Subject: a small robot to keep weeds down in our paddies

Hello,

We run the machinery workshop of an organic rice cooperative. After planting, our members weed by hand for weeks. We want a small solar robot that floats about a flooded paddy on its own and stirs up mud, so that weeds get no light. We need about 20 a year, and our own mechanics will build and repair them.

Our rows stand 300 mm apart, so it may be 280 mm wide at most, and it must turn round in a 650 mm strip along the bank. The water is 50 to 100 mm deep. It has to float free at the shallow end and muddy the water over that whole range. Our carrying crates take 240 mm of height. Please keep it under 2 kg.

A cruising speed of 0.2 m/s is enough. Plan on a mean draw of 2 W, and on seven hours' running without sun. In the shed it should charge within eight hours from our 15 V adapters, which end in a 3-pin M8 plug.

The electrics must be sealed to IP67. People will grab it by the solar panel, so that should bear 35 N upward at its far edge. Whatever propels it should take a 35 N sideways knock. We want to take the panel off at the field's edge without opening the dry electrics.

A footpath runs past the fields, so please make it look like a ptarmigan, which is our emblem.

Parts and outside work should cost no more than €1,200 apiece, with everything for the first year included. We have lathes, mills, a press brake, welding and a paint booth. Firms nearby do casting, plastics moulding, 3D printing, sheet and foam cutting, gear cutting, heat treatment and circuit boards.

Regards,
Workshop manager

## Design

**What the paddy and people's hands ask**

1. *Load cases.* Three loads govern: 35 N upward at the panel's far edge, 35 N sideways on the propulsion, and a jammed drive. The robot's own weight, 20 N at the 2 kg limit, is less than either push.

**Moving between rows and over mud**

2. *Two paddle rotors, one each side.* Together they drive the float; opposed, they turn it, so it needs no rudder. A propeller under the float would put its shaft seal under water. With paddles the axle lies 59.5 mm above the float's underside, about 42 mm above the water.

3. *Rotors in slots, not outside the hull.* Two 23 mm rotors beside a 250 mm float make 296 mm before any clearance, which is over the 280 limit. So each turns in a slot of 220 x 41 mm. The slab's edge and a foam wall outboard guard it from the rice up to the axle; only the tips hang below the float.

4. *Solid foam float, 500 x 250 mm.* A hollow hull floods when it is pierced; closed-cell foam does not. The waterplane less the slots is about 0.097 m², so 2 kg sinks it by 21 mm and 1.8 kg, the top of my estimate, by 19. Sleeves carry the hull bolts' clamping force, because foam would creep under it.

5. *Rotor of 158 mm.* The tips reach 20 mm below the float, so 41 mm below the surface at 2 kg, and it floats free in 50 mm. Tips that touched the mud at 100 mm would ground it at 50. Stiff paddles on a fixed axle cannot do both, and I choose floating free. So they must end in limp rubber flaps that touch the mud at 100 mm and fold back at 50, in longer slots; a trial has to show what the flaps cost in speed and current, and whether they splash the panel. Six paddles keep about two in the water at a time. Each is nylon, 17 mm wide, between two 3 mm acetal stars.

**Getting torque out of a dry body**

6. *Motors crosswise.* Two 25 mm gearmotors with their tags are 110 mm end to end, but the body has 108 mm between its walls. So one lies 30 mm ahead of the rotor line and one 30 mm behind, each driving its shaft through a 1:1 pair of 30-tooth, module 1 gears. The right drive is the left one turned half round, so all pieces are common.

7. *Torque.* The motor is rated at 0.15 N·m and 120 rpm unloaded; cruising takes 80 rpm. In a jam the bridge chops at 1.77 A, so the motor gives 0.6 x 1.77 / 2 = 0.53 N·m, about 0.5 at the rotor. That is 35 N at the teeth, or 20 MPa at the root of the 5 mm wide acetal gear. Brushed motors serve the price.

8. *Shaft and bearings.* The sideways knock at the tip gives 35 N x 79 mm = 2.8 N·m. Two 688 bearings 20 mm apart take 140 N each, against a static rating of about 500 N. Across the pin's hole the 8 mm shaft's section modulus falls to about 18 mm³, so the stress there is 150 MPa, or about 300 at the hole's edge; stainless 420 yields at about 345 even before hardening. The shaft is hardened and ground where the lip seal runs.

9. *Silt first, then water.* A V-ring on a stainless plate keeps out silt. Behind it a greased lip seal keeps out water. Both sit in a turned aluminium cartridge that comes out of the flank as a unit once its rotor and gear are off.

**A ptarmigan that opens and still seals**

10. *Printed nylon, not moulded.* A set of moulds at €20,000 would put €1,000 on each of the first 20 robots. Sintered PA12 needs none, and lets gear hoods, bearing barrels and bosses grow from the 2 mm shell. It is porous, so the shells are sealed with epoxy before painting.

11. *A wavy joint.* The blue lower body holds both drives, battery, board and button. The joint rises to 67 mm at the breast to pass over the button, and looks like plumage. A 3 mm sponge cord is squeezed to 2 mm in it. The white upper body is two prints, lap-bonded. Beak and combs are red.

**Sun on its back**

12. *Panel on a pedestal, tilted 5 degrees.* The tilt drains rain to the front. At 15 degrees the robot would stand about 263 mm high, too tall for the crate. The pedestal's four screws and the panel's M8 plug lie outside the dry space.

13. *A tray to lift by.* In a tray of nylon alone, the lift would give 5.8 N·m over about 190 mm³ where the thick spars end, or 31 MPa. Sintered nylon bears about 48 MPa cool, but only about half of that at 70 °C, so a two-pronged aluminium fork, 5 mm thick, lies on the spars and carries the lift. The tray screws run into its threads, and its prongs end 36 mm short of the far edge, free to slide as the tray outgrows them. At the rear screws it takes 8.6 N·m over 90 mm³, or 96 MPa, where 6061-T6 yields at about 275. Past the prongs 1.0 N·m is left to about 100 mm³ of nylon, or 10 MPa. The two rear tray screws take about 120 N each. The laminate is bonded only under its middle, because the tray outgrows it by about 0.7 mm an end at 70 °C. It has 1 mm of play at each end for the cold, when the tray shrinks more.

14. *Energy.* Two motors at 4.6 V and an estimated 0.2 A, plus the controller, draw 2 W. The 3.5 W laminate gives about 3.1 W in full sun. The pack holds 7.4 V x 2.6 Ah = 19 Wh, and seven hours take 14.

**Bought parts and leads**

15. Bought: gearmotors, bearings, seals, laminate, protected two-cell pack, latching button, M8 connectors, vent, inserts and screws. The four sockets on the board have different numbers of ways, so no plug fits a wrong one. Hooks and covers keep the leads off the gears. A coiled lead joins the upper body to the board, so that the upper body can be laid aside before it is unplugged.

**Making**

- Slab: routed from 20 mm foam, with wells underneath for the bolt heads.
- Bow deck, body pad, side walls, battery pad, seat plate, bezel, stars: laser-cut; the bezel's edge is rounded on the router.
- Body shells, pedestal, tray, hubs, paddles, gear covers, battery saddle: sintered nylon. The cartridges' bores are reamed and screw seats faced afterwards.
- Housings and shafts: turned; then the housings are anodised, and the shafts hardened and ground. Grinding and anodising aren't among the trades you list, so a firm must be found for each. Gears: turned and hobbed.
- Motor brackets: laser-cut, one bend. Wear plates: laser-cut. Panel fork: laser-cut, deburred, tapped and anodised.
- Eyes, combs, beak: printed in resin and painted.
- Control board: made outside and lacquered.

**Assembly and service**

1. Build the bearing cartridges, motors on brackets, rotors, panel and upper body separately.
2. Screw the cartridges into the lower body and fix the shaft gears from inside.
3. Slide the motors into mesh, then fit gear covers, board, button and battery.
4. Lay in the cord, plug in the coiled lead, and close the body with six sealing screws from below.
5. Push the rotors on to their cross pins; fit the centre screws, then the panel.
6. Glue the float, fit sleeves and seat plate, and bolt the bird down with four M4 screws.

For service, the four hull bolts free the bird and uncover the body screws.

**Check against the brief**

- Width 280 mm: met, 250.
- Turning in 650 mm: the swept circle is 530 about the middle of the axle line; drift, and the turn with flaps in the mud, are to be tested.
- Height 240 mm: met, 212 with a paddle at its lowest; the flaps fold.
- Mass 2 kg: not yet shown. I estimate 1.6 to 1.8 kg depending on the foam's density, which leaves 0.2 kg for the flaps; once they are drawn, a complete robot must be weighed.
- Floating free in 50 mm: 41 mm at the mass limit as drawn; with longer slots, and flaps that must fold without lifting it, to be tested.
- Muddying at 50 to 100 mm: not met as drawn, and the main weakness. The paddles do not touch soil there; they only churn the water above it.
- 0.2 m/s: to be tested; I estimate 0.25 without flaps.
- 2 W and seven hours: to be tested; the estimated current gives both without flaps.
- Charging in eight hours: about six at 0.5 A, to be tested. The adapter uses the panel's socket, so panel and pedestal must come off first.
- IP67: to be tested.
- 35 N at the panel: to be tested; by the sums above, the fork and the nylon past it hold even at 70 °C, but a hot tray, and the path on through pedestal, shells and float, have yet to be loaded.
- 35 N on a rotor: shaft and bearings hold; the whole rotor, and the flank that carries it, are to be tested. A 10 cm drop on to hard ground may still mark the bearings; its load on them must be worked out before release.
- Panel off without opening the body: met, four screws and a plug. The bare socket then needs a sealing cap, which isn't in the model yet.
- Ptarmigan: met in form and colour.
- €1,200: not costed; quotes for 20, with all first-year costs, have to settle it. Printed shells, cut foam, brushed motors and common left and right pieces serve it.
- 20 a year: the processes suit it, as no piece needs a mould; your mechanics' hours for each robot are still to be reckoned.

The steering program is still to be written. Until it is, and has been tried in a paddy, the need to float about on its own is not met.

**To do next**

1. Draw the flaps and longer slots, which the model below still lacks, and try them in a paddy at 50 and 100 mm. No release before that.
2. Load a hot tray at its far edge, with the bird bolted to its float. This holds up release too.
3. Add the bare socket's sealing cap to the model, and work out the bearings' load in a 10 cm drop, both before release.

design.py (build123d, millimetres) builds the pieces and their assembly, and ends with product, the parts list, where each made piece names the folder of its shop programs. Its other words: bodies: what moves as one, the first standing still; joins: how the copies of a body hold; joints: a tree, each at 0 in the pose drawn; flexible: thin and springy; couples: gears, screws, belts and cables; cables: drawn only; order: each copy with the way it comes from, and how far; show: about six seconds of the product at work; digs: goes into the ground; in_place: wound, tied or threaded where it sits; yearly: how many are made in a year; spec: the ratings, loads, sizes and flows of such a product; drives: what moves each axis; balances: it walks, flies, swims or balances. Part 1 of 3:

FILE: design.py
"""Solar paddy weeding robot: a foam float, a bird-shaped housing, two paddle rotors and a solar panel."""
import functools
import math

from build123d import *


UP = (Align.CENTER, Align.CENTER, Align.MIN)
DOWN = (Align.CENTER, Align.CENTER, Align.MAX)
SIDES = (-1, 1)  # port, starboard
FLIP = Rotation(180, 0, 0)
FAR = 400  # reach of cutting bodies

# Float. x runs aft from the bow's tip.
FLOAT_L, FLOAT_W = 500, 250
KEEL = 13.9
SLAB_T, DECK_T = 20, 10
BOW_CUT, BOW_DECK_L = 67, 91
STERN_W, STERN_DECK_X, STERN_DECK_L = 90, 420, 36
PAD_X, PAD_W = 127, 96
WALL_L, WALL_T, WALL_H = 387, 25, 45
WALL_NOSE, WALL_TAIL = (42, 19), (33, 22)  # run of each end's slope, and the height where it starts
WALL_RAKE = 4  # the tail leans forward by this
SLOT_L, SLOT_W, SLOT_R = 220, 41, 8  # rotor slots
AXLE_X, AXLE_H = 265, 26.5  # the rotors' axis: from the bow, and above the seat plate
SEAT_T, SEAT_WINDOWS, SEAT_WINDOW_R = 3, [(0, 198, 65), (-8, 104, 92)], 14  # seat plate; its windows: x, length, width
BOLTS = (140, 80)  # body to float
SLEEVE_D, SLEEVE_BORE, SLEEVE_L, SLEEVE_HOLE = 8, 4.3, 25, 7.5
WASHER_D, WASHER_T, WASHER_WELL, FOAM_SET = 16, 1.2, 17, 1  # each washer sinks into the foam until it meets its sleeve
SLAB_TOP = KEEL + SLAB_T
PAD_TOP = SLAB_TOP + DECK_T
WELL_DEPTH = SLAB_T + DECK_T - SLEEVE_L - FOAM_SET
SLOT_Y = FLOAT_W / 2 - WALL_T - SLOT_W / 2
BOLT_PLACES = [(a * BOLTS[0] / 2, b * BOLTS[1] / 2) for a in SIDES for b in SIDES]

# Bird. Its origin lies under the rotors' axis, on the seat plate.
BIRD = Location((AXLE_X, 0, PAD_TOP + SEAT_T))
BODY_ROWS = [  # height, breast, tail, half width, fullness of the plan in front and behind
    (0, -114, 128, 56, 5, 3),
    (15, -115, 128, 56, 5, 3),
    (30, -115, 128, 56, 5, 3),
    (44, -115, 125, 55.5, 4.8, 3),
    (57, -115, 116, 53.5, 4.4, 2.8),
    (69, -113, 100, 49, 3.8, 2.6),
    (79, -106, 81, 42, 3.2, 2.5),
    (87, -89, 60, 32, 2.9, 2.4),
    (92, -70, 42, 24, 2.6, 2.3),
    (95, -50, 24, 15, 2.4, 2.3),
    (96, -34, 12, 9, 2.3, 2.3),
]
WAVE_ROWS = [  # the joint of lower and upper body: x, height at the flanks, rise to the middle
    (-130, 34, 33), (-110, 34, 33), (-90, 33.5, 30), (-70, 38, 20), (-50, 50, 10), (-30, 56, 4), (-10, 58, 2),
    (10, 58, 2), (30, 55, 2), (50, 47, 2), (70, 37.5, 2), (90, 37, 4), (110, 44, 4), (130, 46, 4), (150, 46, 4),
]
WAVE_BELL = [(0, 1), (12, 0.94), (24, 0.73), (36, 0.4), (48, 0.08), (60, 0), (72, 0)]  # share of that rise, from the middle out
SHELL_T, FLOOR_T = 2, 2
RIM_W, RIM_H, RIM_GAP = 5.6, 3.5, 0.5  # both shells thicken at the joint
GROOVE_IN, GROOVE_W, GROOVE_DEPTH, CORD_D, CORD_JOINT = 1.4, 2.8, 1.5, 3, 0.1  # the body seal, squeezed by a third, and the groove that grips it
SEAM_X, LAP, GLUE = 25, 6, 0.3  # cross seam of the upper body, and the glue's gap all along it
KEY_Z, KEY_L, KEY_H, KEY_TIP, KEY_WALL = 60, 3.5, 4, 1, 2  # a wedge at each end of the lap sets that gap and holds the two rims level
HEAD_AT, HEAD_R = (-85, 0, 109), 27
NECK_L, NECK_R, NECK_LEAN, NECK_BLEND = 48, 32, 9, 5
EYE_D, EYE_H, EYE_RIM, EYE_SEAT, EYE_RISE, EYE_TOE = 21, 5.5, 1.2, 24, 12, 5
COMB_R, COMB_ROUND, COMB_H, COMB_ARC, COMB_LEAN = 14.5, 4.6, 1.8, 74, 42
BEAK_D, BEAK_L, BEAK_TIP, BEAK_SEAT, BEAK_DROOP = 12, 15, 0.7, 25.5, 3
PEG_D, PEG_L, COMB_PEG_D, COMB_PEG_ARC, PLAY = 4, 3, 2, 54, 0.3
PEG_HOLE_L, PEG_PLAY, PEG_WALL = 4, 0.6, 1.6  # the pegs' holes are blind, with room for sealer, paint and glue, in bosses inside the head
BUTTON_H, BUTTON_X, BUTTON_WELL, BUTTON_HOLE, BUTTON_WALL, BUTTON_PAD = 50, -111, 15.5, 12.2, 4, 21
BUTTON_FLARE = 2.5  # from this height above its floor the well opens at 45 degrees
COLUMNS = [(x, s * y) for x, y in ((-84, 40), (53, 38), (106, 17)) for s in SIDES]  # body screws
COLUMN_D, COLUMN_H, COLUMN_CUP, POST_D = 12, 8, (2, 0.7), 8  # the cup's depth and flare lead the post in
COLUMN_WELL, COLUMN_BORE = (8, 3), 3.2  # spot face and drilled hole for a sealing screw
SEALING_HEAD, SEALING_RING, SEALING_GROOVE = (6.7, 2.4), (3, 1), (5.6, 0.75)  # that screw's head holds an O-ring in a groove
BOLT_BOSS, BOSS_D = (11, 12), 8
INSERT_HOLES = {3: 4, 4: 5.6}  # for heat-set inserts, by thread; their knurls are 4.6 and 6.3
M3_CLEAR, M4_CLEAR, TAP_PILOT, TAP_CLEAR = 3.4, 4.5, 1.8, 2.5

# Pedestal and panel. The panel's origin is the middle of its upper front edge.
PEDESTAL_X, PEDESTAL_L, PEDESTAL_W, PEDESTAL_R = -10, 58, 40, 4
PEDESTAL_RIB = (10, 18)  # diameter of the side ribs, and their distance from the middle
ARCH_W, ARCH_TOP = 18, 107
PLINTH, PLINTH_TOP, PLINTH_T, PLINTH_POCKET, SKIRT_GAP = (53, 35, 2), 96.5, 6, (49, 31, 3), 0.4  # seat of the pedestal
EAR, LEDGE_T = 9, 4  # the pedestal's ledges rest on four ears of the plinth
EAR_SCREW_Z = 110  # one screw in each side of the pedestal
BULKHEAD_X, VENT_X, VENT_HOLE, VENT_D, VENT_T = -25, 4, 2.5, 8, 0.3
BULKHEAD_D, BULKHEAD_HOLE, BULKHEAD_WALL, BULKHEAD_FLANGE, BULKHEAD_NUT = 10, 10.2, 3, (13, 3), (12, 2.5)  # M8 socket, IEC 61076-2-104
BULKHEAD_TAIL, BULKHEAD_CUP, BULKHEAD_PINS, BULKHEAD_RING = 12, (1.4, 3), 3.4, 0.6
MATE_D, MATE_L, MATE_RING, MATE_BODY, MATE_BEND, MATE_ARM, LEAD_D = 8, 6.5, (10, 4.5), 12.5, 19, 24, 3.4  # its angled plug on the panel's lead
PANEL_AT, PANEL_TILT = (-53, 0, 131), 5
PANEL_L, PANEL_W, PANEL_R = 306, 108, 7
BEZEL_BLEND, TRAY_BLEND = 1, 2  # the panel's upper and lower edges
PANEL_T, PANEL_TIP_T, PANEL_ROOT = 14, 10, 80  # full thickness as far as the root, then tapering
BEZEL_T, WINDOW, WINDOW_X, BEZEL_EDGE = 1.5, (225, 82), 154, 6.5
LAMINATE, CELLS, CELL_GAP, CELL_MARGIN = (240, 92, 2.5), 12, 1, 3
ROW_GAP = 0.3  # the cells lie in two rows, which the bus ribbon joins in series
LAMINATE_PLAY, BOND_LAND, BOND_T = (1, 0.5), (120, 5), 1.5  # room at its ends and sides; two lands under its middle, and the silicone on them
RIBBON_W, RIBBON_TAB, RIBBON_T = 5, (12, 4), 0.2  # bus ribbon behind the last cell, and the tab halfway along the starboard edge
JUNCTION, JUNCTION_X = (14, 10, 5), 95  # potted box under the laminate
TRAY_WALL, TRAY_FLOOR, TRAY_RIBS, TRAY_STOPS, DRAIN_D = 1.6, 1.2, (-40, -15, 15, 40), (70, 154, 238), 3
SPAR_T, SPAR_L, CROSS_RIB, LIMBER, LIMBER_Y = 3.5, 120, 3, 2.4, (-42, -28, 0, 28, 42)
FORK_T, FORK_BED = 5, (143.5, 255, 48)  # this fork bears the robot lifted by the panel's tip; its bed in the tray: middle, length, width
SPIGOT_X, SPIGOT, SPIGOT_WELL = 42, (50, 18, 2), (52, 15)  # two rails locate the tray in the pedestal; the lead's plug passes between them
LOOP_X, LOOP_R = 130, 11.2  # slack in the panel's lead
TRAY_SCREWS = (24, 27)  # from inside the pedestal
PANEL = Location(PANEL_AT, (0, -PANEL_TILT, 0))
LEDGE = Plane(PANEL).offset(-PANEL_T - LEDGE_T)
PEDESTAL_WALL = (PEDESTAL_W - PLINTH[1]) / 2
PEDESTAL_PLACES = [*[Location((PEDESTAL_X - (PLINTH[0] - EAR) / 2, s * PLINTH[1] / 2, EAR_SCREW_Z), (-s * 90, 0, 0)) for s in SIDES],
                   *[Location((PEDESTAL_X + PLINTH[0] / 2, s * (PLINTH[1] - EAR) / 2, EAR_SCREW_Z), (0, 90, 0)) for s in SIDES]]
BEZEL_PLACES = [(x, s * (PANEL_W / 2 - BEZEL_EDGE)) for x in (BEZEL_EDGE, PANEL_L - BEZEL_EDGE) for s in SIDES]
BOND_PLACES = [(WINDOW_X, y, -BEZEL_T - LAMINATE[2] - BOND_T) for y in (TRAY_RIBS[0], TRAY_RIBS[-1])]
TRAY_PLACES = [Location((SPIGOT_X + a * TRAY_SCREWS[0] / 2, b * TRAY_SCREWS[1] / 2, -PANEL_T)) * FLIP for a in SIDES for b in SIDES]

# Drives. Each has z outward along the rotors' axis and y up; the right one is the left one turned half round.
DRIVES = [Location((0, 0, AXLE_H), (0, 0, turn)) * Rotation(90, 0, 0) for turn in (0, 180)]
MOTOR_D, MOTOR_CAN, MOTOR_L, GEARHEAD_L, MOTOR_TAG, MOTOR_TAGS = 25, 24.4, 52, 21, 3, 18  # 25 mm gearmotor
MOTOR_BOSS, MOTOR_SHAFT, MOTOR_FLAT, MOTOR_HOLES, MOTOR_Z = (7, 2.5), (4, 12), 3.5, 17, 16.5  # its standard face: two M3 at 17
MODULE, TEETH, GEAR_W, BACKLASH = 1, 30, 5, 0.15
CENTRES = MODULE * TEETH
GEAR_D = MODULE * (TEETH + 2)
PINION_HUB, PINION_Z = (10, 5), 19.5
WHEEL_HUB, WHEEL_NOSE = (20, 9), (10.5, 1.5)
CROSS_HOLE, CROSS_WELL, CROSS_SEAT = 3.1, 6, 6.5  # an M3 screw passes through hub and shaft, and its thread is in the shaft
HOOD_R, HOOD_T, HOOD_END, HOOD_WEB, HOOK = 17.2, 1.2, 17, (20, 2), (4, 8)  # hood over each pair of gears, and the hook for the leads beside it
HOOD_EDGE, HOOD_SLIT = PINION_Z + PINION_HUB[1] - PLAY / 2, 10.5  # the teeth pass its end wall in a slit, which the other drive's motor hides
COVER_Z, COVER_T, COVER_TAB, COVER_BOSS = 13.5, 1, (7, 2.2), (5, 6)  # a cover shuts each hood's inboard side; its tab, and the boss for its screw
SHEET_T, BEND_R = 2, 2  # aluminium sheet of the brackets
BRACKET_W, BRACKET_FOOT, BRACKET_H, BRACKET_TOP_R, BRACKET_SHOULDER = 46, 16, 19.5, 14, 8
BRACKET_HOLES, BRACKET_HOLE_IN, FENCE, MESH_SET = 36, 11, 2, 1  # slots in the foot set the gears' backlash
BED, BED_POCKET = (BRACKET_W + MESH_SET + 2 * FENCE, BRACKET_FOOT + FENCE, AXLE_H - BRACKET_H + SHEET_T), (28, 15)  # under the foot, hollow between its screws
SHAFT_D, SHAFT_L, SHAFT_Z, SLIP = 8, 69, 15.5, 0.03
SHAFT_COLLAR, SHAFT_NOSE, CENTRE_HOLES, EDGE = (10, 1), (0.6, 1.6), (2, 4), 0.3
END_TAP, END_DRILL = 7, (2.5, 9)  # M3 in the shaft's outer end
PIN_D, PIN_L, PIN_SEAT, PIN_Z = 3, 14, 2.98, 71  # solid cross pin, ISO 2338 m6, which drives the rotor, and its reamed hole
BEARING_D, BEARING_W, BEARING_SPLIT, BEARING_GAP = 16, 5, (10.6, 11.1), 15  # 688, 20 apart
SEAT_D = BEARING_D - 0.015  # the bearings' seats, N7
HOUSING_D, HOUSING_FLANGE, HOUSING_L, HOUSING_SEAT = 30, 10, 34, 55
HOUSING_SPIGOT, HOUSING_BORE, HOUSING_RECESS, SEAL_D, SEAL_W = 19, 14.2, (18, 2.5), 16, 5
HOUSING_RING, RING_GROOVE, RING_Z = (16.5, 1.5), (16.7, 2), 15.5  # O-ring on the spigot
HOUSING_CIRCLE, HOUSING_WELL, HOUSING_PAD, HOUSING_BOSS, BARREL_D = 24, (4.5, 2.2), (33, 3), (7, 12), 24
WEAR_PLATE, V_RING, V_FITTED = (17.8, 8.8, 0.5), (12, 7.6), 3  # a V-ring, 3.7 wide when free, runs on this plate in the housing's recess
SEAL_DEPTH = HOUSING_RECESS[1] + SEAL_W
HOUSING_Z = HOUSING_SEAT + HOUSING_FLANGE - HOUSING_L
WHEEL_L = WHEEL_HUB[1] + GEAR_W + WHEEL_NOSE[1]
COLLAR_Z = WHEEL_L + 2 * BEARING_W + BEARING_GAP
HOUSING_PLACES = [(HOUSING_CIRCLE / 2 * math.cos(a), HOUSING_CIRCLE / 2 * math.sin(a)) for a in map(math.radians, (90, 210, 330))]

# Rotors
ARMS, ROTOR_POSE, ROTOR_Z = 6, 2, 66
STAR_T, ARM_ROOT, ARM_TIP, STAR_VALLEY = 3, 13, 9, 7
SCREW_RADII, HUB_SCREWS = (10, 41, 60), 4  # into the hub, and the paddle's two bosses
PADDLE_W, PADDLE_T, PADDLE_BOSS, PADDLE_TIP, PADDLE_BEND, PADDLE_BLEND = 17, 4, 6.5, 18.5, 25, 1.2
STUD_D, STUD_RADII, STUD_OFFSET = 2, (47, 54), 0.8  # studs locate each paddle in the stars, off centre so that it fits one way only
HUB_D, HUB_PILOT, HUB_SLOT, SLOT_LEAD = 26, 14, (15, PIN_D + PLAY, 7.5), (0.6, 1)  # the slot takes the cross pin even when sintered 0.25 narrow; its lead-in
ROTOR_W = PADDLE_W + 2 * STAR_T
HUB_BORE_L = SHAFT_Z + SHAFT_L - ROTOR_Z
HUB_PLACES = [(p.position.X, p.position.Y) for p in PolarLocations(SCREW_RADII[0], HUB_SCREWS)]
ARM_PLACES = [(p.position.X, p.position.Y) for r in SCREW_RADII[1:] for p in PolarLocations(r, ARMS)]

BOARD_AT, BOARD, BOARD_R, BOARD_SCREWS, BOARD_HOLE = (-80, 0, 10), (50, 66, 1.6), 3, (40, 56), 3.2
BOARD_PLACES = [(a * BOARD_SCREWS[0] / 2, b * BOARD_SCREWS[1] / 2) for a in SIDES for b in SIDES]
PIN_PITCH, PIN_W, PIN_HOLE, PLUG_GRIP, WIRE_D = 2.5, 0.64, 1, 0.06, 1.3  # JST XH, with wires of AWG 24
SOCKET_BACK, SOCKET_W, SOCKET_H, SOCKET_FLOOR, SOCKET_WALL, PLUG_H = 2.35, 5.75, 7, 2, 0.8, 7.8
SOCKETS = {"panel": (19, 1.5, 2), "button": (-19, -17.5, 3), "motors": (19, -13, 4), "battery": (19, 15.5, 5)}  # x, y, ways: no two are alike
PACK_X, PACK, PACK_R, PACK_PAD, PACK_PAD_SET, PACK_POSTS, PACK_RIB = 81, (37, 68, 19), 9, 3, 2, 46.2, (24, 1.6, 9)
PACK_TOP = FLOOR_T + PACK_PAD_SET + PACK[2]
PACK_BAR, BAR_RIB, BAR_CHEEK, BAR_BLEND = (54, 14, 2.5), (2, 5), 5, 0.8  # nylon saddle over the pack
COIL_D, COIL_CORE, COIL_R, COIL_TURNS, COIL_PITCH, COIL_STRIP = 2.5, 0.9, 8.5, 13, 2.7, 9  # coiled lead from the upper body to the board, two cores of AWG 26
TIE_X, TIE_Z, TIE_BAR, TIE_WINDOW, TIE_SQUEEZE = -40, 79, 6, 4, 0.2  # a tie holds that lead in a grooved bar under the roof
TIE_STRAP, TIE_HEAD = (2.5, 1), (5, 4.7, 3.6)
COIL_TOP = TIE_Z - (TIE_BAR - COIL_D) / 2 - TIE_SQUEEZE
BUTTON_HEAD, BUTTON_CAP, BUTTON_BARREL, BUTTON_DEPTH, BUTTON_NUT, BUTTON_RING, BUTTON_TRAVEL = (14, 1.5), 9, 12, 18, (14, 3), 0.6, 1.5


# ---------------------------------------------------------------- float

def mirrored(port):
    """A plan from its port half."""
    return port + [(x, -y) for x, y in port[::-1] if y]


SLAB_PLAN = mirrored([(0, 0), (BOW_CUT, -FLOAT_W / 2), (BOW_DECK_L + WALL_L, -FLOAT_W / 2), (FLOAT_L, -STERN_W / 2)])
BOW_PLAN = mirrored([(0, 0), (BOW_CUT, -FLOAT_W / 2), (BOW_DECK_L, -FLOAT_W / 2)])
PAD_PLAN = mirrored([(PAD_X, -PAD_W / 2), (STERN_DECK_X, -PAD_W / 2), (STERN_DECK_X, WALL_T + 0.5 - FLOAT_W / 2),
                     (STERN_DECK_X + STERN_DECK_L, WALL_T + 0.5 - FLOAT_W / 2), (FLOAT_L, -STERN_W / 2)])
WALL_PLAN = [(0, 0), (WALL_L, 0), (WALL_L - WALL_RAKE, WALL_TAIL[1]), (WALL_L - WALL_RAKE - WALL_TAIL[0], WALL_H), (WALL_NOSE[0], WALL_H), (0, WALL_NOSE[1])]
FLOAT_BOLTS = [(AXLE_X + x, y) for x, y in BOLT_PLACES]


def make_slab():
    """Solid closed-cell foam, with the rotor slots."""
    with BuildPart() as slab:
        with BuildSketch():
            Polygon(*SLAB_PLAN, align=None)
            with Locations(*[(AXLE_X, s * SLOT_Y) for s in SIDES]):
                RectangleRounded(SLOT_L, SLOT_W, SLOT_R, mode=Mode.SUBTRACT)
            with Locations(*FLOAT_BOLTS):
                Circle(SLEEVE_HOLE / 2, mode=Mode.SUBTRACT)
        extrude(amount=SLAB_T)
        with Locations(*FLOAT_BOLTS):
            Cylinder(WASHER_WELL / 2, WELL_DEPTH, align=UP, mode=Mode.SUBTRACT)  # bolt heads lie clear of the mud
    return slab.part


def make_bow_deck():
    with BuildPart() as deck:
        with BuildSketch():
            Polygon(*BOW_PLAN, align=None)
        extrude(amount=DECK_T)
    return deck.part


def make_body_pad():
    with BuildPart() as pad:
        with BuildSketch():
            Polygon(*PAD_PLAN, align=None)
            with Locations(*FLOAT_BOLTS):
                Circle(SLEEVE_HOLE / 2, mode=Mode.SUBTRACT)
        extrude(amount=DECK_T)
    return pad.part


def make_side_wall():
    with BuildPart() as wall:
        with BuildSketch():
            Polygon(*WALL_PLAN, align=None)
        extrude(amount=WALL_T)
    return wall.part


def make_seat_plate():
    """Spreads the bird's weight on the foam, and keeps the mud from the body screws."""
    rim = plan_points(*BODY_ROWS[0], count=72)
    with BuildPart() as plate:
        with BuildSketch():
            with BuildLine():
                for k in range(0, len(rim), 2):
                    ThreePointArc(rim[k], rim[k + 1], rim[(k + 2) % len(rim)])
            make_face()
            for x, length, width in SEAT_WINDOWS:
                with Locations((x, 0)):
                    RectangleRounded(length, width, SEAT_WINDOW_R, mode=Mode.SUBTRACT)
            with Locations(*BOLT_PLACES):
                Circle(M4_CLEAR / 2, mode=Mode.SUBTRACT)
        extrude(amount=SEAT_T)
    return plate.part


# ---------------------------------------------------------------- bird

def plan_points(z, breast, tail, half, front, rear, count=40):
    """Points round one level of the body: a superellipse, fuller at the breast than at the tail."""
    points = []
    for k in range(count):
        c, s = math.cos(2 * math.pi * k / count), math.sin(2 * math.pi * k / count)
        n = front if c < 0 else rear
        r = (abs(c) ** n + abs(s) ** n) ** (-1 / n)
        points.append(Vector((breast + tail) / 2 + (tail - breast) / 2 * r * c, half * r * s, z))
    return points


@functools.cache
def trunk(inset=0.0):
    """The bird's trunk, or the same form so far inside its skin."""
    _, nose, end, width, *_ = BODY_ROWS[2]
    middle, levels = (nose + end) / 2, []
    for z, breast, tail, half, front, rear in BODY_ROWS:
        ends = [middle + (x - middle) * (1 - inset / (end - middle)) for x in (breast, tail)]
        points = plan_points(z * (1 - inset / BODY_ROWS[-1][0]), *ends, half * (1 - inset / width), front, rear)
        levels.append(Wire([Edge.make_spline(points, periodic=True, parameters=list(range(len(points) + 1)))]))
    return Solid.make_loft(levels)


@functools.cache
def under_wave(lift=0.0):
    """All that lies below the wavy joint, raised by lift square to its slope."""
    bell = [(-y, share) for y, share in WAVE_BELL[:0:-1]] + WAVE_BELL
    grid = [[Vector(x, y, flank + rise * share) for y, share in bell] for x, flank, rise in WAVE_ROWS]
    chord = lambda line, k: line[min(k + 1, len(line) - 1)] - line[max(k - 1, 0)]
    sections = []
    for i, row in enumerate(grid):
        x = row[0].X
        top = [p + (0, 0, lift / chord([r[j] for r in grid], i).cross(chord(row, j)).normalized().Z) for j, p in enumerate(row)]
        feet = [top[-1], Vector(x, top[-1].Y, lift - 10), Vector(x, top[0].Y, lift - 10), top[0]]
        sections.append(Wire([Edge.make_spline(top, parameters=list(range(len(top)))), *(Edge.make_line(a, b) for a, b in zip(feet, feet[1:]))]))
    return Solid.make_loft(sections)


def head(inset=0.0):
    """Ball and flaring neck, leaning forward."""
    r, foot = HEAD_R - inset, (NECK_R - inset, -NECK_L)
    with BuildPart() as part:
        with BuildSketch(Plane.XZ):
            with BuildLine():
                CenterArc((0, 0), r, 0, 90)
                TangentArc((r, 0), foot, tangent=(0, -1))
                Polyline(foot, (0, -NECK_L), (0, r))
            make_face()
        revolve(axis=Axis.Z)
    return Location(HEAD_AT, (0, -NECK_LEAN, 0)) * part.part


def eye_frame(side):
    """At the head's centre: z through the eye, x toward the middle of its comb."""
    rise, toe, lean = map(math.radians, (EYE_RISE, EYE_TOE, COMB_LEAN))
    out = Vector(-math.sin(toe) * math.cos(rise), side * math.cos(toe) * math.cos(rise), math.sin(rise))
    brow = Vector(-math.sin(lean), 0, math.cos(lean))
    return Plane(HEAD_AT, x_dir=brow - out * brow.dot(out), z_dir=out).location


EYES = [eye_frame(s) for s in SIDES]
BEAK = Location(HEAD_AT, (0, -90 - BEAK_DROOP, 0))
BUTTON = Location((BUTTON_X, 0, BUTTON_H), (0, -90, 0))
COMB_SEAT = math.sqrt(HEAD_R ** 2 - COMB_R ** 2)
COMB_PEGS = [(COMB_R * math.cos(math.radians(COMB_PEG_ARC / 2)), s * COMB_R * math.sin(math.radians(COMB_PEG_ARC / 2))) for s in SIDES]
UPRIGHT = Rotation(-90, 0, 0)  # in a drive's frame: z turned upward
ACROSS = Rotation(0, 90, 0)  # in a shaft's frame: z turned along its cross holes
FOOT_PLACES = [Location((s * BRACKET_HOLES / 2 - CENTRES, -BRACKET_H, MOTOR_Z + SHEET_T - BRACKET_HOLE_IN)) * UPRIGHT for s in SIDES]
COVER_PLACE = Location((-CENTRES / 2, HOOD_R + HOOD_T, (HOOD_EDGE + HOUSING_Z + HOOD_WEB[1]) / 2)) * UPRIGHT  # on the hood, over the gap between the gears
BED_PLACE = Location((-CENTRES, -AXLE_H, MOTOR_Z + SHEET_T - BRACKET_FOOT / 2)) * UPRIGHT
TIE = Location((TIE_X, 0, TIE_Z))
BAR_PLACES = [(PACK_X + s * PACK_POSTS / 2, 0, PACK_TOP) for s in SIDES]
BOARD_BOSSES = [(BOARD_AT[0] + x, y, BOARD_AT[2]) for x, y in BOARD_PLACES]


def block(x0, x1, z0=-FAR / 2, z1=FAR / 2):
    """A cutting body across the whole bird."""
    return Solid.make_box(x1 - x0, FAR, z1 - z0, Plane((x0, -FAR / 2, z0)))


def rod(place, d, z0, z1):
    return place * Solid.make_cylinder(d / 2, z1 - z0, Plane.XY.offset(z0))


def insert_holes(places, thread, length):
    """Holes for heat-set inserts, 1 deeper than the insert."""
    return [rod(p, INSERT_HOLES[thread], -length - 1, 0) for p in places]


def gear_case(z0, z1, inset=0.0):
    """In a drive's frame: the outline round both gears, down to the underside, or the room so far within it."""
    r = HOOD_R + HOOD_T - inset
    with BuildPart() as case:
        with BuildSketch(Plane.XY.offset(z0)):
            with Locations((-CENTRES - r, r)):
                RectangleRounded(FAR, FAR, r, align=(Align.MIN, Align.MAX))
            with Locations((HOOD_END - inset, -AXLE_H)):
                Rectangle(FAR, FAR, align=(Align.MAX, Align.MIN), mode=Mode.INTERSECT)
        extrude(amount=z1 - z0)
    return case.part


def gear_slit():
    """Room for the shaft gear's teeth in the end walls of hood and cover."""
    return Solid.make_box(HOOD_T, HOOD_SLIT, HOUSING_Z - HOOD_EDGE + COVER_T, Plane((HOOD_END - HOOD_T, -HOOD_SLIT / 2, HOOD_EDGE - COVER_T)))


def gear_hood():
    """In a drive's frame: a case over both gears, open inboard, the barrel round the bearing housing, and the web that ties both to the floor."""
    web = HOUSING_Z + HOOD_WEB[1]
    with BuildPart() as hood:
        add(gear_case(HOOD_EDGE, web))
        add(gear_case(HOOD_EDGE, web - COVER_T, HOOD_T), mode=Mode.SUBTRACT)
        add(gear_slit(), mode=Mode.SUBTRACT)
        with Locations(COVER_PLACE):
            Cylinder(COVER_BOSS[0] / 2, COVER_BOSS[1], align=DOWN)
            Cylinder(TAP_PILOT / 2, COVER_BOSS[1] - COVER_T, align=DOWN, mode=Mode.SUBTRACT)
        with Locations((0, 0, HOUSING_Z)):
            Box(HOOD_WEB[0], AXLE_H, HOOD_WEB[1], align=(Align.CENTER, Align.MAX, Align.MIN))
            Cylinder(BARREL_D / 2, HOUSING_SEAT - HOUSING_BOSS[1] - HOUSING_Z, align=UP)
        with Locations((0, HOUSING_PAD[0] / 2 - HOOD_T / 2, web)):
            Box(HOOK[0], HOOD_T, HOOK[1], align=UP)  # holds the leads that pass over the barrel
    return hood.part


def floor_fittings():
    with BuildPart() as floor:
        # short columns of the body screws, each with a cup for the upper body's post
        with Locations(*COLUMNS):
            Cylinder(COLUMN_D / 2, COLUMN_H + COLUMN_CUP[0], align=UP)
        with Locations(*[(x, y, COLUMN_H) for x, y in COLUMNS]):
            Cone(POST_D / 2 + PLAY, POST_D / 2 + PLAY + COLUMN_CUP[1], COLUMN_CUP[0], align=UP, mode=Mode.SUBTRACT)
        # bosses for the hull bolts, the board and the battery bar, and ribs at the battery's ends
        with Locations(*BOLT_PLACES):
            Cylinder(BOLT_BOSS[0] / 2, BOLT_BOSS[1], align=UP)
        add([rod(Location((x, y)), BOSS_D, 0, z) for x, y, z in BOARD_BOSSES + BAR_PLACES])
        with Locations(*[(PACK_X, s * (PACK[1] / 2 + PACK_RIB[1] / 2 + 2 * PLAY)) for s in SIDES]):
            Box(*PACK_RIB, align=UP)
        # a bed between two fences for each motor bracket
        with Locations(*[d * BED_PLACE for d in DRIVES]):
            Box(*BED, align=UP)
            Box(*BED_POCKET, BED[2], align=UP, mode=Mode.SUBTRACT)
            with Locations((0, 0, AXLE_H - BRACKET_H)):
                Box(BRACKET_W + MESH_SET, BED[1], SHEET_T, align=UP, mode=Mode.SUBTRACT)
        add([d * gear_hood() for d in DRIVES])
        split(bisect_by=Plane.XY.offset(FLOOR_T))
    return floor.part


def lower_body_holes():
    with BuildPart() as holes:
        with Locations(*COLUMNS):
            Cylinder(COLUMN_WELL[0] / 2, COLUMN_WELL[1], align=UP)
            Cylinder(COLUMN_BORE / 2, COLUMN_H, align=UP)
        add(insert_holes([Location(p) * FLIP for p in BOLT_PLACES], 4, 8))
        add(insert_holes([Location(p) for p in BOARD_BOSSES + BAR_PLACES] + [d * p for d in DRIVES for p in FOOT_PLACES], 3, 4))
        # seats of the bearing housings, with a lead-in for the O-ring
        with Locations(*[d * Location((0, 0, HOUSING_SEAT)) for d in DRIVES]):
            Cylinder(HOUSING_D / 2 + 0.5, HOUSING_FLANGE, align=UP)
            Cylinder(HOUSING_SPIGOT / 2, HOUSING_SEAT - HOUSING_Z, align=DOWN)
            Cone(HOUSING_SPIGOT / 2 - 0.25, HOUSING_SPIGOT / 2 + 0.5, 1.8, align=DOWN)
            with Locations(*HOUSING_PLACES):
                Cylinder(TAP_PILOT / 2, HOUSING_BOSS[1] - 3, align=DOWN)
        with Locations(BUTTON):
            Cylinder(BUTTON_WELL / 2, BUTTON_PAD, align=UP)
            Cylinder(BUTTON_HOLE / 2, BUTTON_WALL, align=DOWN)
            with Locations((0, 0, BUTTON_FLARE)):
                Cone(BUTTON_WELL / 2, BUTTON_WELL / 2 + BUTTON_WALL, BUTTON_WALL, align=UP)
    return holes.part


@functools.cache
def make_lower_body():
    over_floor = block(-FAR, FAR, FLOOR_T)
    boss_z = HOUSING_SEAT - HOUSING_BOSS[1]
    pads = [*[rod(d, HOUSING_PAD[0], HOUSING_SEAT - HOUSING_PAD[1], FAR) for d in DRIVES], *[rod(d, BARREL_D, boss_z, FAR) for d in DRIVES],
            *[rod(d * Location(p), HOUSING_BOSS[0], boss_z, FAR) for d in DRIVES for p in HOUSING_PLACES], rod(BUTTON, BUTTON_PAD, -BUTTON_WALL, FAR)]
    room = over_floor - pads
    with BuildPart() as tub:
        add(trunk() & under_wave())
        add(trunk(GROOVE_IN) - under_wave(-GROOVE_DEPTH) - trunk(GROOVE_IN + GROOVE_W), mode=Mode.SUBTRACT)
        add(trunk(SHELL_T) & under_wave(-RIM_H) & room, mode=Mode.SUBTRACT)
        add(trunk(RIM_W) & room, mode=Mode.SUBTRACT)
        add(tub.part.fuse(floor_fittings(), glue=True), mode=Mode.REPLACE)
        add(lower_body_holes(), mode=Mode.SUBTRACT)
    return tub.part


def plinth(play, z0, z1):
    with BuildPart() as part:
        with BuildSketch(Plane.XY.offset(z0)):
            with Locations((PEDESTAL_X, 0)):
                RectangleRounded(PLINTH[0] + 2 * play, PLINTH[1] + 2 * play, PLINTH[2] + play)
        extrude(amount=z1 - z0)
    return part.part


def plinth_with_ears():
    with BuildPart() as part:
        add(plinth(0, PLINTH_TOP - PLINTH_T, PANEL_AT[2]))
        split(bisect_by=LEDGE, keep=Keep.BOTTOM)
        with Locations((PEDESTAL_X, 0, PLINTH_TOP)):
            Box(PLINTH[0] - 2 * EAR, FAR, FAR, align=UP, mode=Mode.SUBTRACT)
            Box(FAR, PLINTH[1] - 2 * EAR, FAR, align=UP, mode=Mode.SUBTRACT)
    return part.part


def add_posts(columns):
    """Posts that come down from the upper body to the columns, with their inserts' holes."""
    posts = [rod(Location(p), POST_D, COLUMN_H, FAR) & trunk(SHELL_T / 2) for p in columns]
    return [post - hole for post, hole in zip(posts, insert_holes([Location((x, y, COLUMN_H)) * FLIP for x, y in columns], 3, 6))]


def lap_reach(gap, blunt):
    """All ahead of the tongue's end, which lies gap further aft, and the wedge on it, less so much of its tip. Only the wedge's flanks touch."""
    end = SEAM_X + LAP
    flank = lambda x, side: (x, KEY_Z + side * KEY_H / 2 * (end + KEY_L - x) / KEY_L)
    tip = end + KEY_L - blunt
    with BuildPart() as reach:
        with BuildSketch(Plane.XZ):
            Polygon((-FAR, -FAR), (end + gap, -FAR), flank(end + gap, -1), flank(tip, -1), flank(tip, 1), flank(end + gap, 1), (end + gap, FAR), (-FAR, FAR), align=None)
        extrude(amount=FAR / 2, both=True)
    return reach.part


def tie_bar():
    """Hangs from the roof on two legs; the coiled lead lies in the groove beneath it."""
    with BuildPart() as bar:
        with Locations(TIE):
            Box(TIE_WINDOW + 2 * SHELL_T, TIE_BAR / 2, PLINTH_TOP - TIE_Z, align=UP)
            Box(TIE_WINDOW, TIE_BAR, PLINTH_TOP - TIE_Z, align=UP, mode=Mode.SUBTRACT)
            Cylinder(TIE_BAR / 2, TIE_WINDOW + 2 * SHELL_T, rotation=(0, 90, 0))
        with BuildSketch(Plane.YZ.offset(TIE_X)):
            with Locations((0, COIL_TOP - COIL_D / 2)):
                SlotOverall(2 * COIL_D, COIL_D, rotation=90)
        extrude(amount=TIE_WINDOW, both=True, mode=Mode.SUBTRACT)
    return bar.part & trunk(SHELL_T / 2)


ORNAMENTS = [(BEAK, BEAK_D, BEAK_SEAT), *[(e, EYE_D, EYE_SEAT) for e in EYES]]  # frame, diameter, seat
PEGS = [*[(frame, PEG_D, seat) for frame, _, seat in ORNAMENTS], *[(e * Location(p), COMB_PEG_D, COMB_SEAT) for e in EYES for p in COMB_PEGS]]


def front_shell_holes():
    with BuildPart() as holes:
        add([rod(frame, d + 2 * PLAY, seat, HEAD_R + LAP) for frame, d, seat in ORNAMENTS])
        add([rod(frame, d + PEG_PLAY, seat - PEG_HOLE_L, HEAD_R) for frame, d, seat in PEGS])
        add(insert_holes(PEDESTAL_PLACES, 3, 4))
        with BuildSketch(Plane.XY.offset(PLINTH_TOP - BULKHEAD_WALL)):
            with Locations((PEDESTAL_X, 0)):
                RectangleRounded(*PLINTH_POCKET)
        extrude(amount=-PLINTH_T)
        for x, d in ((VENT_X, VENT_HOLE), (BULKHEAD_X, BULKHEAD_HOLE)):
            with Locations((x, 0, PLINTH_TOP)):
                Cylinder(d / 2, PLINTH_T, align=DOWN)
    return holes.part


@functools.cache
def make_front_shell():
    pads = [plinth(0, PLINTH_TOP - PLINTH_T, FAR), *[rod(frame, d + 2 * SHELL_T, seat - SHELL_T, FAR) for frame, d, seat in ORNAMENTS],
            *[rod(frame, d + PEG_PLAY + 2 * PEG_WALL, seat - PEG_HOLE_L - PEG_WALL, FAR) for frame, d, seat in PEGS]]
    with BuildPart() as shell:
        add(trunk())
        add(head())
        collar = shell.edges().filter_by(GeomType.BSPLINE).filter_by(lambda e: e.bounding_box().max.X < PEDESTAL_X - PEDESTAL_L / 2 and e.bounding_box().size.Y > HEAD_R)
        fillet(collar, NECK_BLEND)
        add(block(SEAM_X, FAR) - (trunk(SHELL_T + GLUE) & lap_reach(0, KEY_TIP)), mode=Mode.SUBTRACT)  # leaves the tongue under the rear shell, from rim to rim
        add(under_wave(RIM_GAP), mode=Mode.SUBTRACT)
        add(plinth_with_ears())
        add((trunk(SHELL_T) & block(-FAR, SEAM_X - LAP / 2)) - under_wave(RIM_GAP + RIM_H) - pads[0], mode=Mode.SUBTRACT)
        add(trunk(RIM_W) - pads[0], mode=Mode.SUBTRACT)
        add((head(SHELL_T) & block(-FAR, FAR, HEAD_AT[2] - NECK_L + 12)) - pads[1:], mode=Mode.SUBTRACT)
        add(add_posts([p for p in COLUMNS if p[0] < SEAM_X]))
        add(tie_bar())
        add(front_shell_holes(), mode=Mode.SUBTRACT)
    return shell.part


@functools.cache
def make_rear_shell():
    lands = block(SEAM_X, SEAM_X + LAP + KEY_L + KEY_WALL, 0, KEY_Z + KEY_H / 2 + KEY_WALL)  # the rims rise round the wedges' notches
    with BuildPart() as shell:
        add(trunk())
        add(block(-FAR, SEAM_X + GLUE), mode=Mode.SUBTRACT)
        add(under_wave(RIM_GAP), mode=Mode.SUBTRACT)
        add(trunk(SHELL_T) - (under_wave(RIM_GAP + RIM_H) + lands - lap_reach(GLUE, KEY_TIP - GLUE)), mode=Mode.SUBTRACT)
        add(trunk(RIM_W), mode=Mode.SUBTRACT)
        add(add_posts([p for p in COLUMNS if p[0] > SEAM_X]))
    return shell.part


def make_body_seal():
    """Sponge cord along the middle of the rim's groove; its ends are glued together at the tail."""
    core = trunk(GROOVE_IN + GROOVE_W / 2) & under_wave((RIM_GAP - GROOVE_DEPTH) / 2)
    rim = core.faces().sort_by(lambda f: f.bounding_box().min.Z)[-1].outer_wire()
    stations = [k / 120 * (1 - CORD_JOINT / rim.length) for k in range(121)]
    with BuildPart() as cord:
        add(Solid.make_loft([Wire.make_circle(CORD_D / 2, Plane(rim @ u, x_dir=(rim % u).cross(Vector(0, 0, 1)), z_dir=rim % u)) for u in stations]))
    return cord.part


def make_eye():
    with BuildPart() as eye:
        with BuildSketch(Plane.XZ):
            with BuildLine():
                Polyline((0, EYE_H), (0, -PEG_L), (PEG_D / 2 - EDGE, -PEG_L), (PEG_D / 2, EDGE - PEG_L), (PEG_D / 2, 0), (EYE_D / 2, 0), (EYE_D / 2, EYE_RIM))
                TangentArc((0, EYE_H), (EYE_D / 2, EYE_RIM), tangent=(1, 0))
            make_face()
        revolve(axis=Axis.Z)
    return eye.part


def make_beak():
    with BuildPart() as beak:
        Cone(BEAK_D / 2, BEAK_TIP, BEAK_L, align=UP)
        fillet(beak.edges().sort_by(Axis.Z)[-1], BEAK_TIP * 0.9)
        Cylinder(PEG_D / 2, PEG_L, align=DOWN)
        chamfer(beak.edges().sort_by(Axis.Z)[0], EDGE)
    return beak.part


def make_comb():
    """The ridge over the eye. Its origin is the head's centre."""
    sunk = (HEAD_R + COMB_H - COMB_ROUND) / HEAD_R
    start = Plane.XZ.rotated((0, 0, -COMB_ARC / 2))
    with BuildPart() as comb:
        with BuildSketch(start):
            with Locations((COMB_R * sunk, COMB_SEAT * sunk)):
                Circle(COMB_ROUND)
        revolve(axis=Axis.Z, revolution_arc=COMB_ARC)
        for s in SIDES:
            with Locations(Rotation(0, 0, s * COMB_ARC / 2) * Location((COMB_R * sunk, 0, COMB_SEAT * sunk), (-s * 90, 0, 0))):
                Sphere(COMB_ROUND, arc_size1=0, align=UP)
        Sphere(HEAD_R + 0.05, rotation=(90, 0, 180), mode=Mode.SUBTRACT)
        with Locations(*[(x, y, COMB_SEAT + 0.8) for x, y in COMB_PEGS]):
            Cylinder(COMB_PEG_D / 2, PEG_L + 0.8, align=DOWN)
    return comb.part


# ---------------------------------------------------------------- pedestal and panel

def make_pedestal():
    with BuildPart() as pedestal:
        with BuildSketch(Plane.XY.offset(PLINTH_TOP - 3 * PLINTH_T)):
            with Locations((PEDESTAL_X, 0)):
                RectangleRounded(PEDESTAL_L, PEDESTAL_W, PEDESTAL_R)
                with Locations(*[(0, s * PEDESTAL_RIB[1]) for s in SIDES]):
                    Circle(PEDESTAL_RIB[0] / 2)
        extrude(amount=PANEL_AT[2] - PLINTH_TOP + 3 * PLINTH_T)
        split(bisect_by=Plane(PANEL).offset(-PANEL_T), keep=Keep.BOTTOM)
        add(trunk(-SKIRT_GAP), mode=Mode.SUBTRACT)
        add(plinth(PLAY, 0, PANEL_AT[2]).split(LEDGE, keep=Keep.BOTTOM), mode=Mode.SUBTRACT)
        with BuildSketch(Plane(PANEL).offset(-PANEL_T)):  # opening between the ledges, for the tray's rails and the plug
            with Locations((SPIGOT_X, 0)):
                Rectangle(SPIGOT[0] + 2 * PLAY, SPIGOT[1] + 2 * PLAY)
        extrude(amount=-LEDGE_T, mode=Mode.SUBTRACT)
        with BuildSketch(Plane.YZ.offset(PEDESTAL_X)):  # the arch drains the panel and lets the vent breathe
            with Locations((0, ARCH_TOP - ARCH_W)):
                SlotOverall(2 * ARCH_W, ARCH_W, rotation=90)
        extrude(amount=-PEDESTAL_L, mode=Mode.SUBTRACT)
        with Locations(*PEDESTAL_PLACES, *[PANEL * p for p in TRAY_PLACES]):
            Cylinder(M3_CLEAR / 2, LEDGE_T, align=UP, mode=Mode.SUBTRACT)
    return pedestal.part


def panel_wedge(inset, floor):
    """The tray's outside, or the room within it."""
    with BuildPart() as wedge:
        with BuildSketch(Plane.XY.offset(-BEZEL_T)):
            with Locations((PANEL_L / 2, 0)):
                RectangleRounded(PANEL_L - 2 * inset, PANEL_W - 2 * inset, PANEL_R - inset)
        extrude(amount=BEZEL_T + floor - PANEL_T)
        split(bisect_by=Plane((PANEL_ROOT, 0, floor - PANEL_T), z_dir=(PANEL_TIP_T - PANEL_T, 0, PANEL_L - PANEL_ROOT)))
    return wedge.part


def make_panel_tray():
    with BuildPart() as room:  # ribs, screw bosses and stops for the laminate stand in it
        add(panel_wedge(TRAY_WALL, TRAY_FLOOR))
        with Locations(*[(PANEL_L / 2, y) for y in TRAY_RIBS]):
            Box(PANEL_L - 4 * BEZEL_EDGE, TRAY_FLOOR, PANEL_T, align=DOWN, mode=Mode.SUBTRACT)
        with Locations(*[(2 * BEZEL_EDGE + SPAR_L / 2, y) for y in TRAY_RIBS[1:3]]):
            Box(SPAR_L, SPAR_T, PANEL_T, align=DOWN, mode=Mode.SUBTRACT)
        with Locations(*BOND_PLACES):
            Box(*BOND_LAND, TRAY_FLOOR, align=DOWN, mode=Mode.SUBTRACT)
        for x in (SPIGOT_X + s * (SPIGOT_WELL[0] + CROSS_RIB) / 2 for s in SIDES):
            with Locations((x, 0)):
                Box(CROSS_RIB, PANEL_W, PANEL_T, align=DOWN, mode=Mode.SUBTRACT)
            with Locations(*[(x, y, TRAY_FLOOR - PANEL_T) for y in LIMBER_Y]):
                Box(CROSS_RIB, LIMBER, LIMBER, align=UP)  # rain runs on to the drains
        with Locations((SPIGOT_X + (SPIGOT_WELL[0] + CROSS_RIB) / 2, 0, -BEZEL_T)):
            Box(CROSS_RIB, SPIGOT_WELL[1], PANEL_T - BEZEL_T - TRAY_FLOOR, align=DOWN)  # the lead drops into this notch
        with Locations(*TRAY_PLACES):
            Cylinder(BOSS_D / 2, PANEL_T, align=DOWN, mode=Mode.SUBTRACT)
        with Locations(*BEZEL_PLACES, *[(x, s * (LAMINATE[1] / 2 + 2.5)) for x in TRAY_STOPS for s in SIDES]):
            Cylinder(BEZEL_EDGE - 1.5, PANEL_T, align=DOWN, mode=Mode.SUBTRACT)
    with BuildPart() as tray:
        add(panel_wedge(0, 0))
        fillet(tray.edges().filter_by(lambda e: e.bounding_box().max.Z < -BEZEL_T - 1 and not (e.bounding_box().size.X < 0.01 and abs(e.center().X - PANEL_ROOT) < 1)), TRAY_BLEND)
        add(room.part, mode=Mode.SUBTRACT)
        with Locations((WINDOW_X, 0, -BEZEL_T)):
            Box(LAMINATE[0] + 2 * LAMINATE_PLAY[0], LAMINATE[1] + 2 * LAMINATE_PLAY[1], LAMINATE[2], align=DOWN, mode=Mode.SUBTRACT)
        with Locations((FORK_BED[0], 0, -BEZEL_T)):
            Box(*FORK_BED[1:], -BEZEL_T - FORK_Z, align=DOWN, mode=Mode.SUBTRACT)  # spars, ribs and bosses end under the fork
        with Locations(*BOND_PLACES):
            Box(*BOND_LAND, BOND_T, align=UP, mode=Mode.SUBTRACT)  # room for the silicone; the ribs round it set its thickness
        with Locations((SPIGOT_X, 0, -PANEL_T)):
            Box(*SPIGOT, align=DOWN)
        chamfer(tray.faces().sort_by(Axis.Z)[0].edges(), 0.5)
        with BuildSketch(Plane.XY.offset(TRAY_FLOOR - PANEL_T)):
            with Locations((SPIGOT_X, 0)):
                Rectangle(*SPIGOT_WELL)
            with Locations(*[(BEZEL_EDGE, s * PANEL_W / 4) for s in SIDES]):
                Circle(DRAIN_D / 2)
        extrude(amount=-SPIGOT[2] - TRAY_FLOOR, mode=Mode.SUBTRACT)
        add([rod(p, M3_CLEAR, -PANEL_T, 0) for p in TRAY_PLACES], mode=Mode.SUBTRACT)
        with Locations(*[(x, y, -BEZEL_T) for x, y in BEZEL_PLACES]):
            Cylinder(TAP_PILOT / 2, 6, align=DOWN, mode=Mode.SUBTRACT)
    return tray.part


FORK_Z = -BEZEL_T - LAMINATE[2] - PLAY - FORK_T
FORK_PLAN = mirrored([(17, -23.25), (80, -23.25), (270, -18.25), (270, -13.25), (80, -13.25), (62, -9.5), (27, -9.5)])
FORK_HOLES = [(p.position.X, p.position.Y) for p in TRAY_PLACES]


def make_panel_fork():
    """Lies on the tray's spars and ribs, and the tray screws run into it. The panel's lead has its loop between the prongs."""
    with BuildPart() as fork:
        with BuildSketch():
            Polygon(*FORK_PLAN, align=None)
            with Locations(*FORK_HOLES):
                Circle(1.5, mode=Mode.SUBTRACT)  # M3
        extrude(amount=FORK_T)
    return fork.part


def make_bezel():
    with BuildPart() as bezel:
        with BuildSketch():
            with Locations((PANEL_L / 2, 0)):
                RectangleRounded(PANEL_L, PANEL_W, PANEL_R)
            with Locations((WINDOW_X, 0)):
                RectangleRounded(*WINDOW, 1.5, mode=Mode.SUBTRACT)
            with Locations(*BEZEL_PLACES):
                Circle(TAP_CLEAR / 2, mode=Mode.SUBTRACT)
        extrude(amount=BEZEL_T)
        fillet(bezel.faces().sort_by(Axis.Z)[-1].outer_wire().edges(), BEZEL_BLEND)
    return bezel.part


def make_solar_laminate():
    with BuildPart() as laminate:
        Box(*LAMINATE, align=DOWN)
        with GridLocations(WINDOW[0] / CELLS, 1, CELLS - 1, 1):
            Box(CELL_GAP, WINDOW[1] - 2 * CELL_MARGIN, 0.3, align=DOWN, mode=Mode.SUBTRACT)  # gaps between the cells
        Box(WINDOW[0] - 2 * CELL_MARGIN, ROW_GAP, 0.3, align=DOWN, mode=Mode.SUBTRACT)
        with Locations(((WINDOW[0] - RIBBON_W) / 2 - CELL_MARGIN, 0)):
            Box(RIBBON_W, WINDOW[1] - 2 * CELL_MARGIN, RIBBON_T, align=UP)
        with Locations((0, WINDOW[1] / 2 - CELL_MARGIN)):
            Box(*RIBBON_TAB, RIBBON_T, align=UP)
        with Locations((JUNCTION_X - WINDOW_X, 0, -LAMINATE[2])):
            Box(*JUNCTION, align=DOWN)
    return laminate.part


# ---------------------------------------------------------------- drives

def gear_outline():
    """Involute teeth, 20 degrees, one of them on +x."""
    pitch, angle = MODULE * TEETH / 2, math.radians(20)
    base, root = pitch * math.cos(angle), pitch - 1.25 * MODULE
    involute = lambda r: math.tan(a := math.acos(base / r)) - a
    half = lambda r: (math.pi * MODULE - 2 * BACKLASH) / (4 * pitch) + involute(pitch) - involute(max(r, base))
    polar = lambda r, a: (r * math.cos(a), r * math.sin(a))
    radii = [base + (GEAR_D / 2 - base) * k / 2 for k in range(3)]
    step = 2 * math.pi / TEETH
    with BuildLine() as tooth:
        for s in SIDES:
            Line(polar(root, s * half(root)), polar(base, s * half(base)))
            ThreePointArc(*[polar(r, s * half(r)) for r in radii])
        ThreePointArc(*[polar(GEAR_D / 2, s * half(GEAR_D / 2)) for s in (-1, 0, 1)])
        ThreePointArc(*[polar(root, a) for a in (half(root), step / 2, step - half(root))])
    return Face(Wire([place * edge for place in PolarLocations(0, TEETH) for edge in tooth.edges()]))


def spur_gear(hub, bore, nose=None):
    """Hub from z = 0, then the teeth."""
    with BuildPart() as gear:
        Cylinder(hub[0] / 2, hub[1], align=UP)
        extrude(Plane.XY.offset(hub[1]) * gear_outline(), amount=GEAR_W, dir=(0, 0, 1))
        if nose:
            with Locations((0, 0, hub[1] + GEAR_W)):
                Cylinder(nose[0] / 2, nose[1], align=UP)  # bears on the bearing's inner ring
        Hole(bore / 2)
        chamfer(gear.edges().filter_by(GeomType.CIRCLE).filter_by(lambda e: abs(e.radius - bore / 2) < 0.01), EDGE)
    return gear.part


def make_motor_gear():
    with BuildPart() as gear:
        add(spur_gear(PINION_HUB, MOTOR_SHAFT[0]))
        with Locations(Location((0, 0, PINION_HUB[1] / 2)) * UPRIGHT):
            Cylinder(1.5, PINION_HUB[0], align=UP, mode=Mode.SUBTRACT)  # M3 set screw, on the motor's flat
    return gear.part

def make_shaft_gear():
    with BuildPart() as gear:
        add(spur_gear(WHEEL_HUB, SHAFT_D, WHEEL_NOSE))
        with Locations(Location((WHEEL_HUB[0] / 2, 0, WHEEL_HUB[1] / 2)) * ACROSS):
            CounterBoreHole(CROSS_HOLE / 2, CROSS_WELL / 2, WHEEL_HUB[0] / 2 - CROSS_SEAT)
    return gear.part


JOURNAL_R = (SHAFT_D - SLIP) / 2
CENTRE_DEPTHS = [d / 2 / math.tan(math.radians(30)) for d in CENTRE_HOLES]


def shaft_profile(stock=0.0):
    """Radius and length along the shaft, from its inner end; stock is left for grinding."""
    r, collar = JOURNAL_R + stock, SHAFT_COLLAR[0] / 2
    return [(JOURNAL_R - EDGE, 0), (r, EDGE + stock), (r, COLLAR_Z), (collar, COLLAR_Z), (collar, COLLAR_Z + SHAFT_COLLAR[1]),
            (r, COLLAR_Z + SHAFT_COLLAR[1]), (r, SHAFT_L - SHAFT_NOSE[1] * (1 + stock / SHAFT_NOSE[0])), (JOURNAL_R - SHAFT_NOSE[0], SHAFT_L)]


def make_rotor_shaft():
    with BuildPart() as shaft:
        with BuildSketch(Plane.XZ):
            Polygon((0, CENTRE_DEPTHS[0]), (CENTRE_HOLES[0] / 2, 0), *shaft_profile(), (CENTRE_HOLES[1] / 2, SHAFT_L), (0, SHAFT_L - CENTRE_DEPTHS[1]), align=None)
        revolve(axis=Axis.Z)
        with Locations((0, 0, SHAFT_L)):
            Hole(1.5, END_TAP)
            Hole(END_DRILL[0] / 2, END_DRILL[1])
        with Locations(Location((0, 0, WHEEL_HUB[1] / 2)) * ACROSS):
            Hole(1.5)  # M3, for the gear's screw
        with Locations(Location((0, 0, PIN_Z - SHAFT_Z)) * ACROSS):
            Hole(PIN_SEAT / 2)
    return shaft.part


HOUSING_NECK = HOUSING_L - HOUSING_FLANGE
SPIGOT_R = HOUSING_SPIGOT / 2 - SLIP


def make_bearing_housing():
    """From its inner end: spigot with O-ring groove, then the flange; inside, two bearing seats, the lip seal's, and the recess that shrouds the V-ring."""
    seat, seal, recess, land, floor = SEAT_D / 2, SEAL_D / 2, HOUSING_RECESS[0] / 2, HOUSING_L - HOUSING_RECESS[1], HOUSING_L - SEAL_DEPTH
    outside = [(SPIGOT_R - 0.5, 0), (SPIGOT_R, 0.5), (SPIGOT_R, RING_Z - RING_GROOVE[1] / 2), (RING_GROOVE[0] / 2, RING_Z - RING_GROOVE[1] / 2),
               (RING_GROOVE[0] / 2, RING_Z + RING_GROOVE[1] / 2), (SPIGOT_R, RING_Z + RING_GROOVE[1] / 2), (SPIGOT_R, HOUSING_NECK),
               (HOUSING_D / 2, HOUSING_NECK), (HOUSING_D / 2, HOUSING_L - 0.5), (HOUSING_D / 2 - 0.5, HOUSING_L)]
    inside = [(recess, HOUSING_L), (recess, land), (seal + EDGE, land), (seal, land - 1), (seal, floor), (seat, floor - EDGE), (seat, BEARING_W + BEARING_GAP),
              (HOUSING_BORE / 2, BEARING_W + BEARING_GAP), (HOUSING_BORE / 2, BEARING_W), (seat, BEARING_W), (seat, EDGE), (seat + EDGE, 0)]
    with BuildPart() as housing:
        with BuildSketch(Plane.XZ):
            Polygon(*outside, *inside, align=None)
        revolve(axis=Axis.Z)
        with Locations(*[(x, y, HOUSING_L) for x, y in HOUSING_PLACES]):
            CounterBoreHole(TAP_CLEAR / 2, HOUSING_WELL[0] / 2, HOUSING_WELL[1], HOUSING_FLANGE)
    return housing.part


BRACKET_PORT = MOTOR_BOSS[0] + PLAY


def bracket_face(foot):
    """The upright's outline about the motor's axis, carried down to y = foot."""
    shoulder = Vector(BRACKET_W / 2, BRACKET_SHOULDER - BRACKET_H)
    angle = math.atan2(shoulder.Y, shoulder.X) + math.acos(BRACKET_TOP_R / shoulder.length)
    x, y = BRACKET_TOP_R * math.cos(angle), BRACKET_TOP_R * math.sin(angle)
    with BuildSketch() as face:
        with BuildLine():
            Polyline((-x, y), (-shoulder.X, shoulder.Y), (-shoulder.X, foot), (shoulder.X, foot), (shoulder.X, shoulder.Y), (x, y))
            ThreePointArc((x, y), (0, BRACKET_TOP_R), (-x, y))
        make_face()
        Circle(BRACKET_PORT / 2, mode=Mode.SUBTRACT)
        with GridLocations(MOTOR_HOLES, 1, 2, 1):
            Circle(M3_CLEAR / 2, mode=Mode.SUBTRACT)
    return face.sketch


def make_motor_bracket():
    """The motor's face lies on z = 0; the foot folds under the motor."""
    with BuildPart() as bracket:
        extrude(bracket_face(-BRACKET_H), amount=SHEET_T, dir=(0, 0, 1))
        with Locations((0, SHEET_T / 2 - BRACKET_H, 0)):
            Box(BRACKET_W, SHEET_T, BRACKET_FOOT - SHEET_T, align=DOWN)
        corner = lambda y, z: bracket.edges().filter_by(Axis.X).sort_by_distance((0, y, z))[0]
        fillet(corner(SHEET_T - BRACKET_H, 0), BEND_R)
        fillet(corner(-BRACKET_H, SHEET_T), BEND_R + SHEET_T)
        with BuildSketch(Plane((0, -BRACKET_H, SHEET_T - BRACKET_HOLE_IN), x_dir=(1, 0, 0), z_dir=(0, 1, 0))):
            with GridLocations(BRACKET_HOLES, 1, 2, 1):
                SlotCenterToCenter(MESH_SET, M3_CLEAR)
        extrude(amount=SHEET_T, mode=Mode.SUBTRACT)
    return bracket.part


def make_gear_cover():
    """In a drive's frame. It drops over the motor and its bracket, butts on the hood, and shields the teeth, hubs and set screw from the leads."""
    with BuildPart() as cover:
        add(gear_case(COVER_Z, HOOD_EDGE))
        add(gear_case(COVER_Z + COVER_T, HOOD_EDGE, COVER_T), mode=Mode.SUBTRACT)
        add(gear_slit(), mode=Mode.SUBTRACT)
        split(bisect_by=Plane.ZX.offset(FLOOR_T + PLAY - AXLE_H))
        # room for the gearhead, the bracket's upright and its bed, wherever the backlash is set
        with BuildSketch(Plane.XY.offset(COVER_Z)):
            with Locations((-CENTRES, -AXLE_H / 2)):
                SlotCenterToCenter(AXLE_H, MOTOR_D + MESH_SET + 2 * PLAY, rotation=90)
        extrude(amount=COVER_T, mode=Mode.SUBTRACT)
        with Locations((-CENTRES, 0, COVER_Z + COVER_T)):
            Box(BRACKET_W, AXLE_H, MOTOR_Z + SHEET_T + PLAY - COVER_Z - COVER_T, align=(Align.CENTER, Align.MAX, Align.MIN), mode=Mode.SUBTRACT)
        with Locations(BED_PLACE):
            Box(*[size + 2 * PLAY for size in BED], align=UP, mode=Mode.SUBTRACT)
        # tab, which lies on the hood
        with Locations(COVER_PLACE):
            Box(COVER_TAB[0], COVER_PLACE.position.Z - MOTOR_Z - SHEET_T, COVER_TAB[1], align=(Align.CENTER, Align.MIN, Align.MIN))
            Cylinder(COVER_TAB[0] / 2, COVER_TAB[1], align=UP)
            Cylinder(TAP_CLEAR / 2, COVER_TAB[1], align=UP, mode=Mode.SUBTRACT)
    return cover.part


def make_gearmotor():
    with BuildPart() as motor:
        Cylinder(MOTOR_D / 2, GEARHEAD_L, align=DOWN)
        Cylinder(MOTOR_CAN / 2, MOTOR_L, align=DOWN)
        fillet(motor.edges().sort_by(Axis.Z)[0], 1)
        Cylinder(MOTOR_BOSS[0] / 2, MOTOR_BOSS[1], align=UP)
        with Locations((0, 0, -MOTOR_L)):
            Cylinder(3.2, 1.5, align=DOWN)
            with GridLocations(1, MOTOR_TAGS, 1, 2):
                Box(2, 0.5, MOTOR_TAG, align=DOWN)  # solder tags
        with Locations((0, 0, MOTOR_BOSS[1])):
            Cylinder(MOTOR_SHAFT[0] / 2 + SLIP, MOTOR_BOSS[1] + 6.1, align=DOWN, mode=Mode.SUBTRACT)
        with GridLocations(MOTOR_HOLES, 1, 2, 1):
            Cylinder(1.5, 4.5, align=DOWN, mode=Mode.SUBTRACT)
    return motor.part
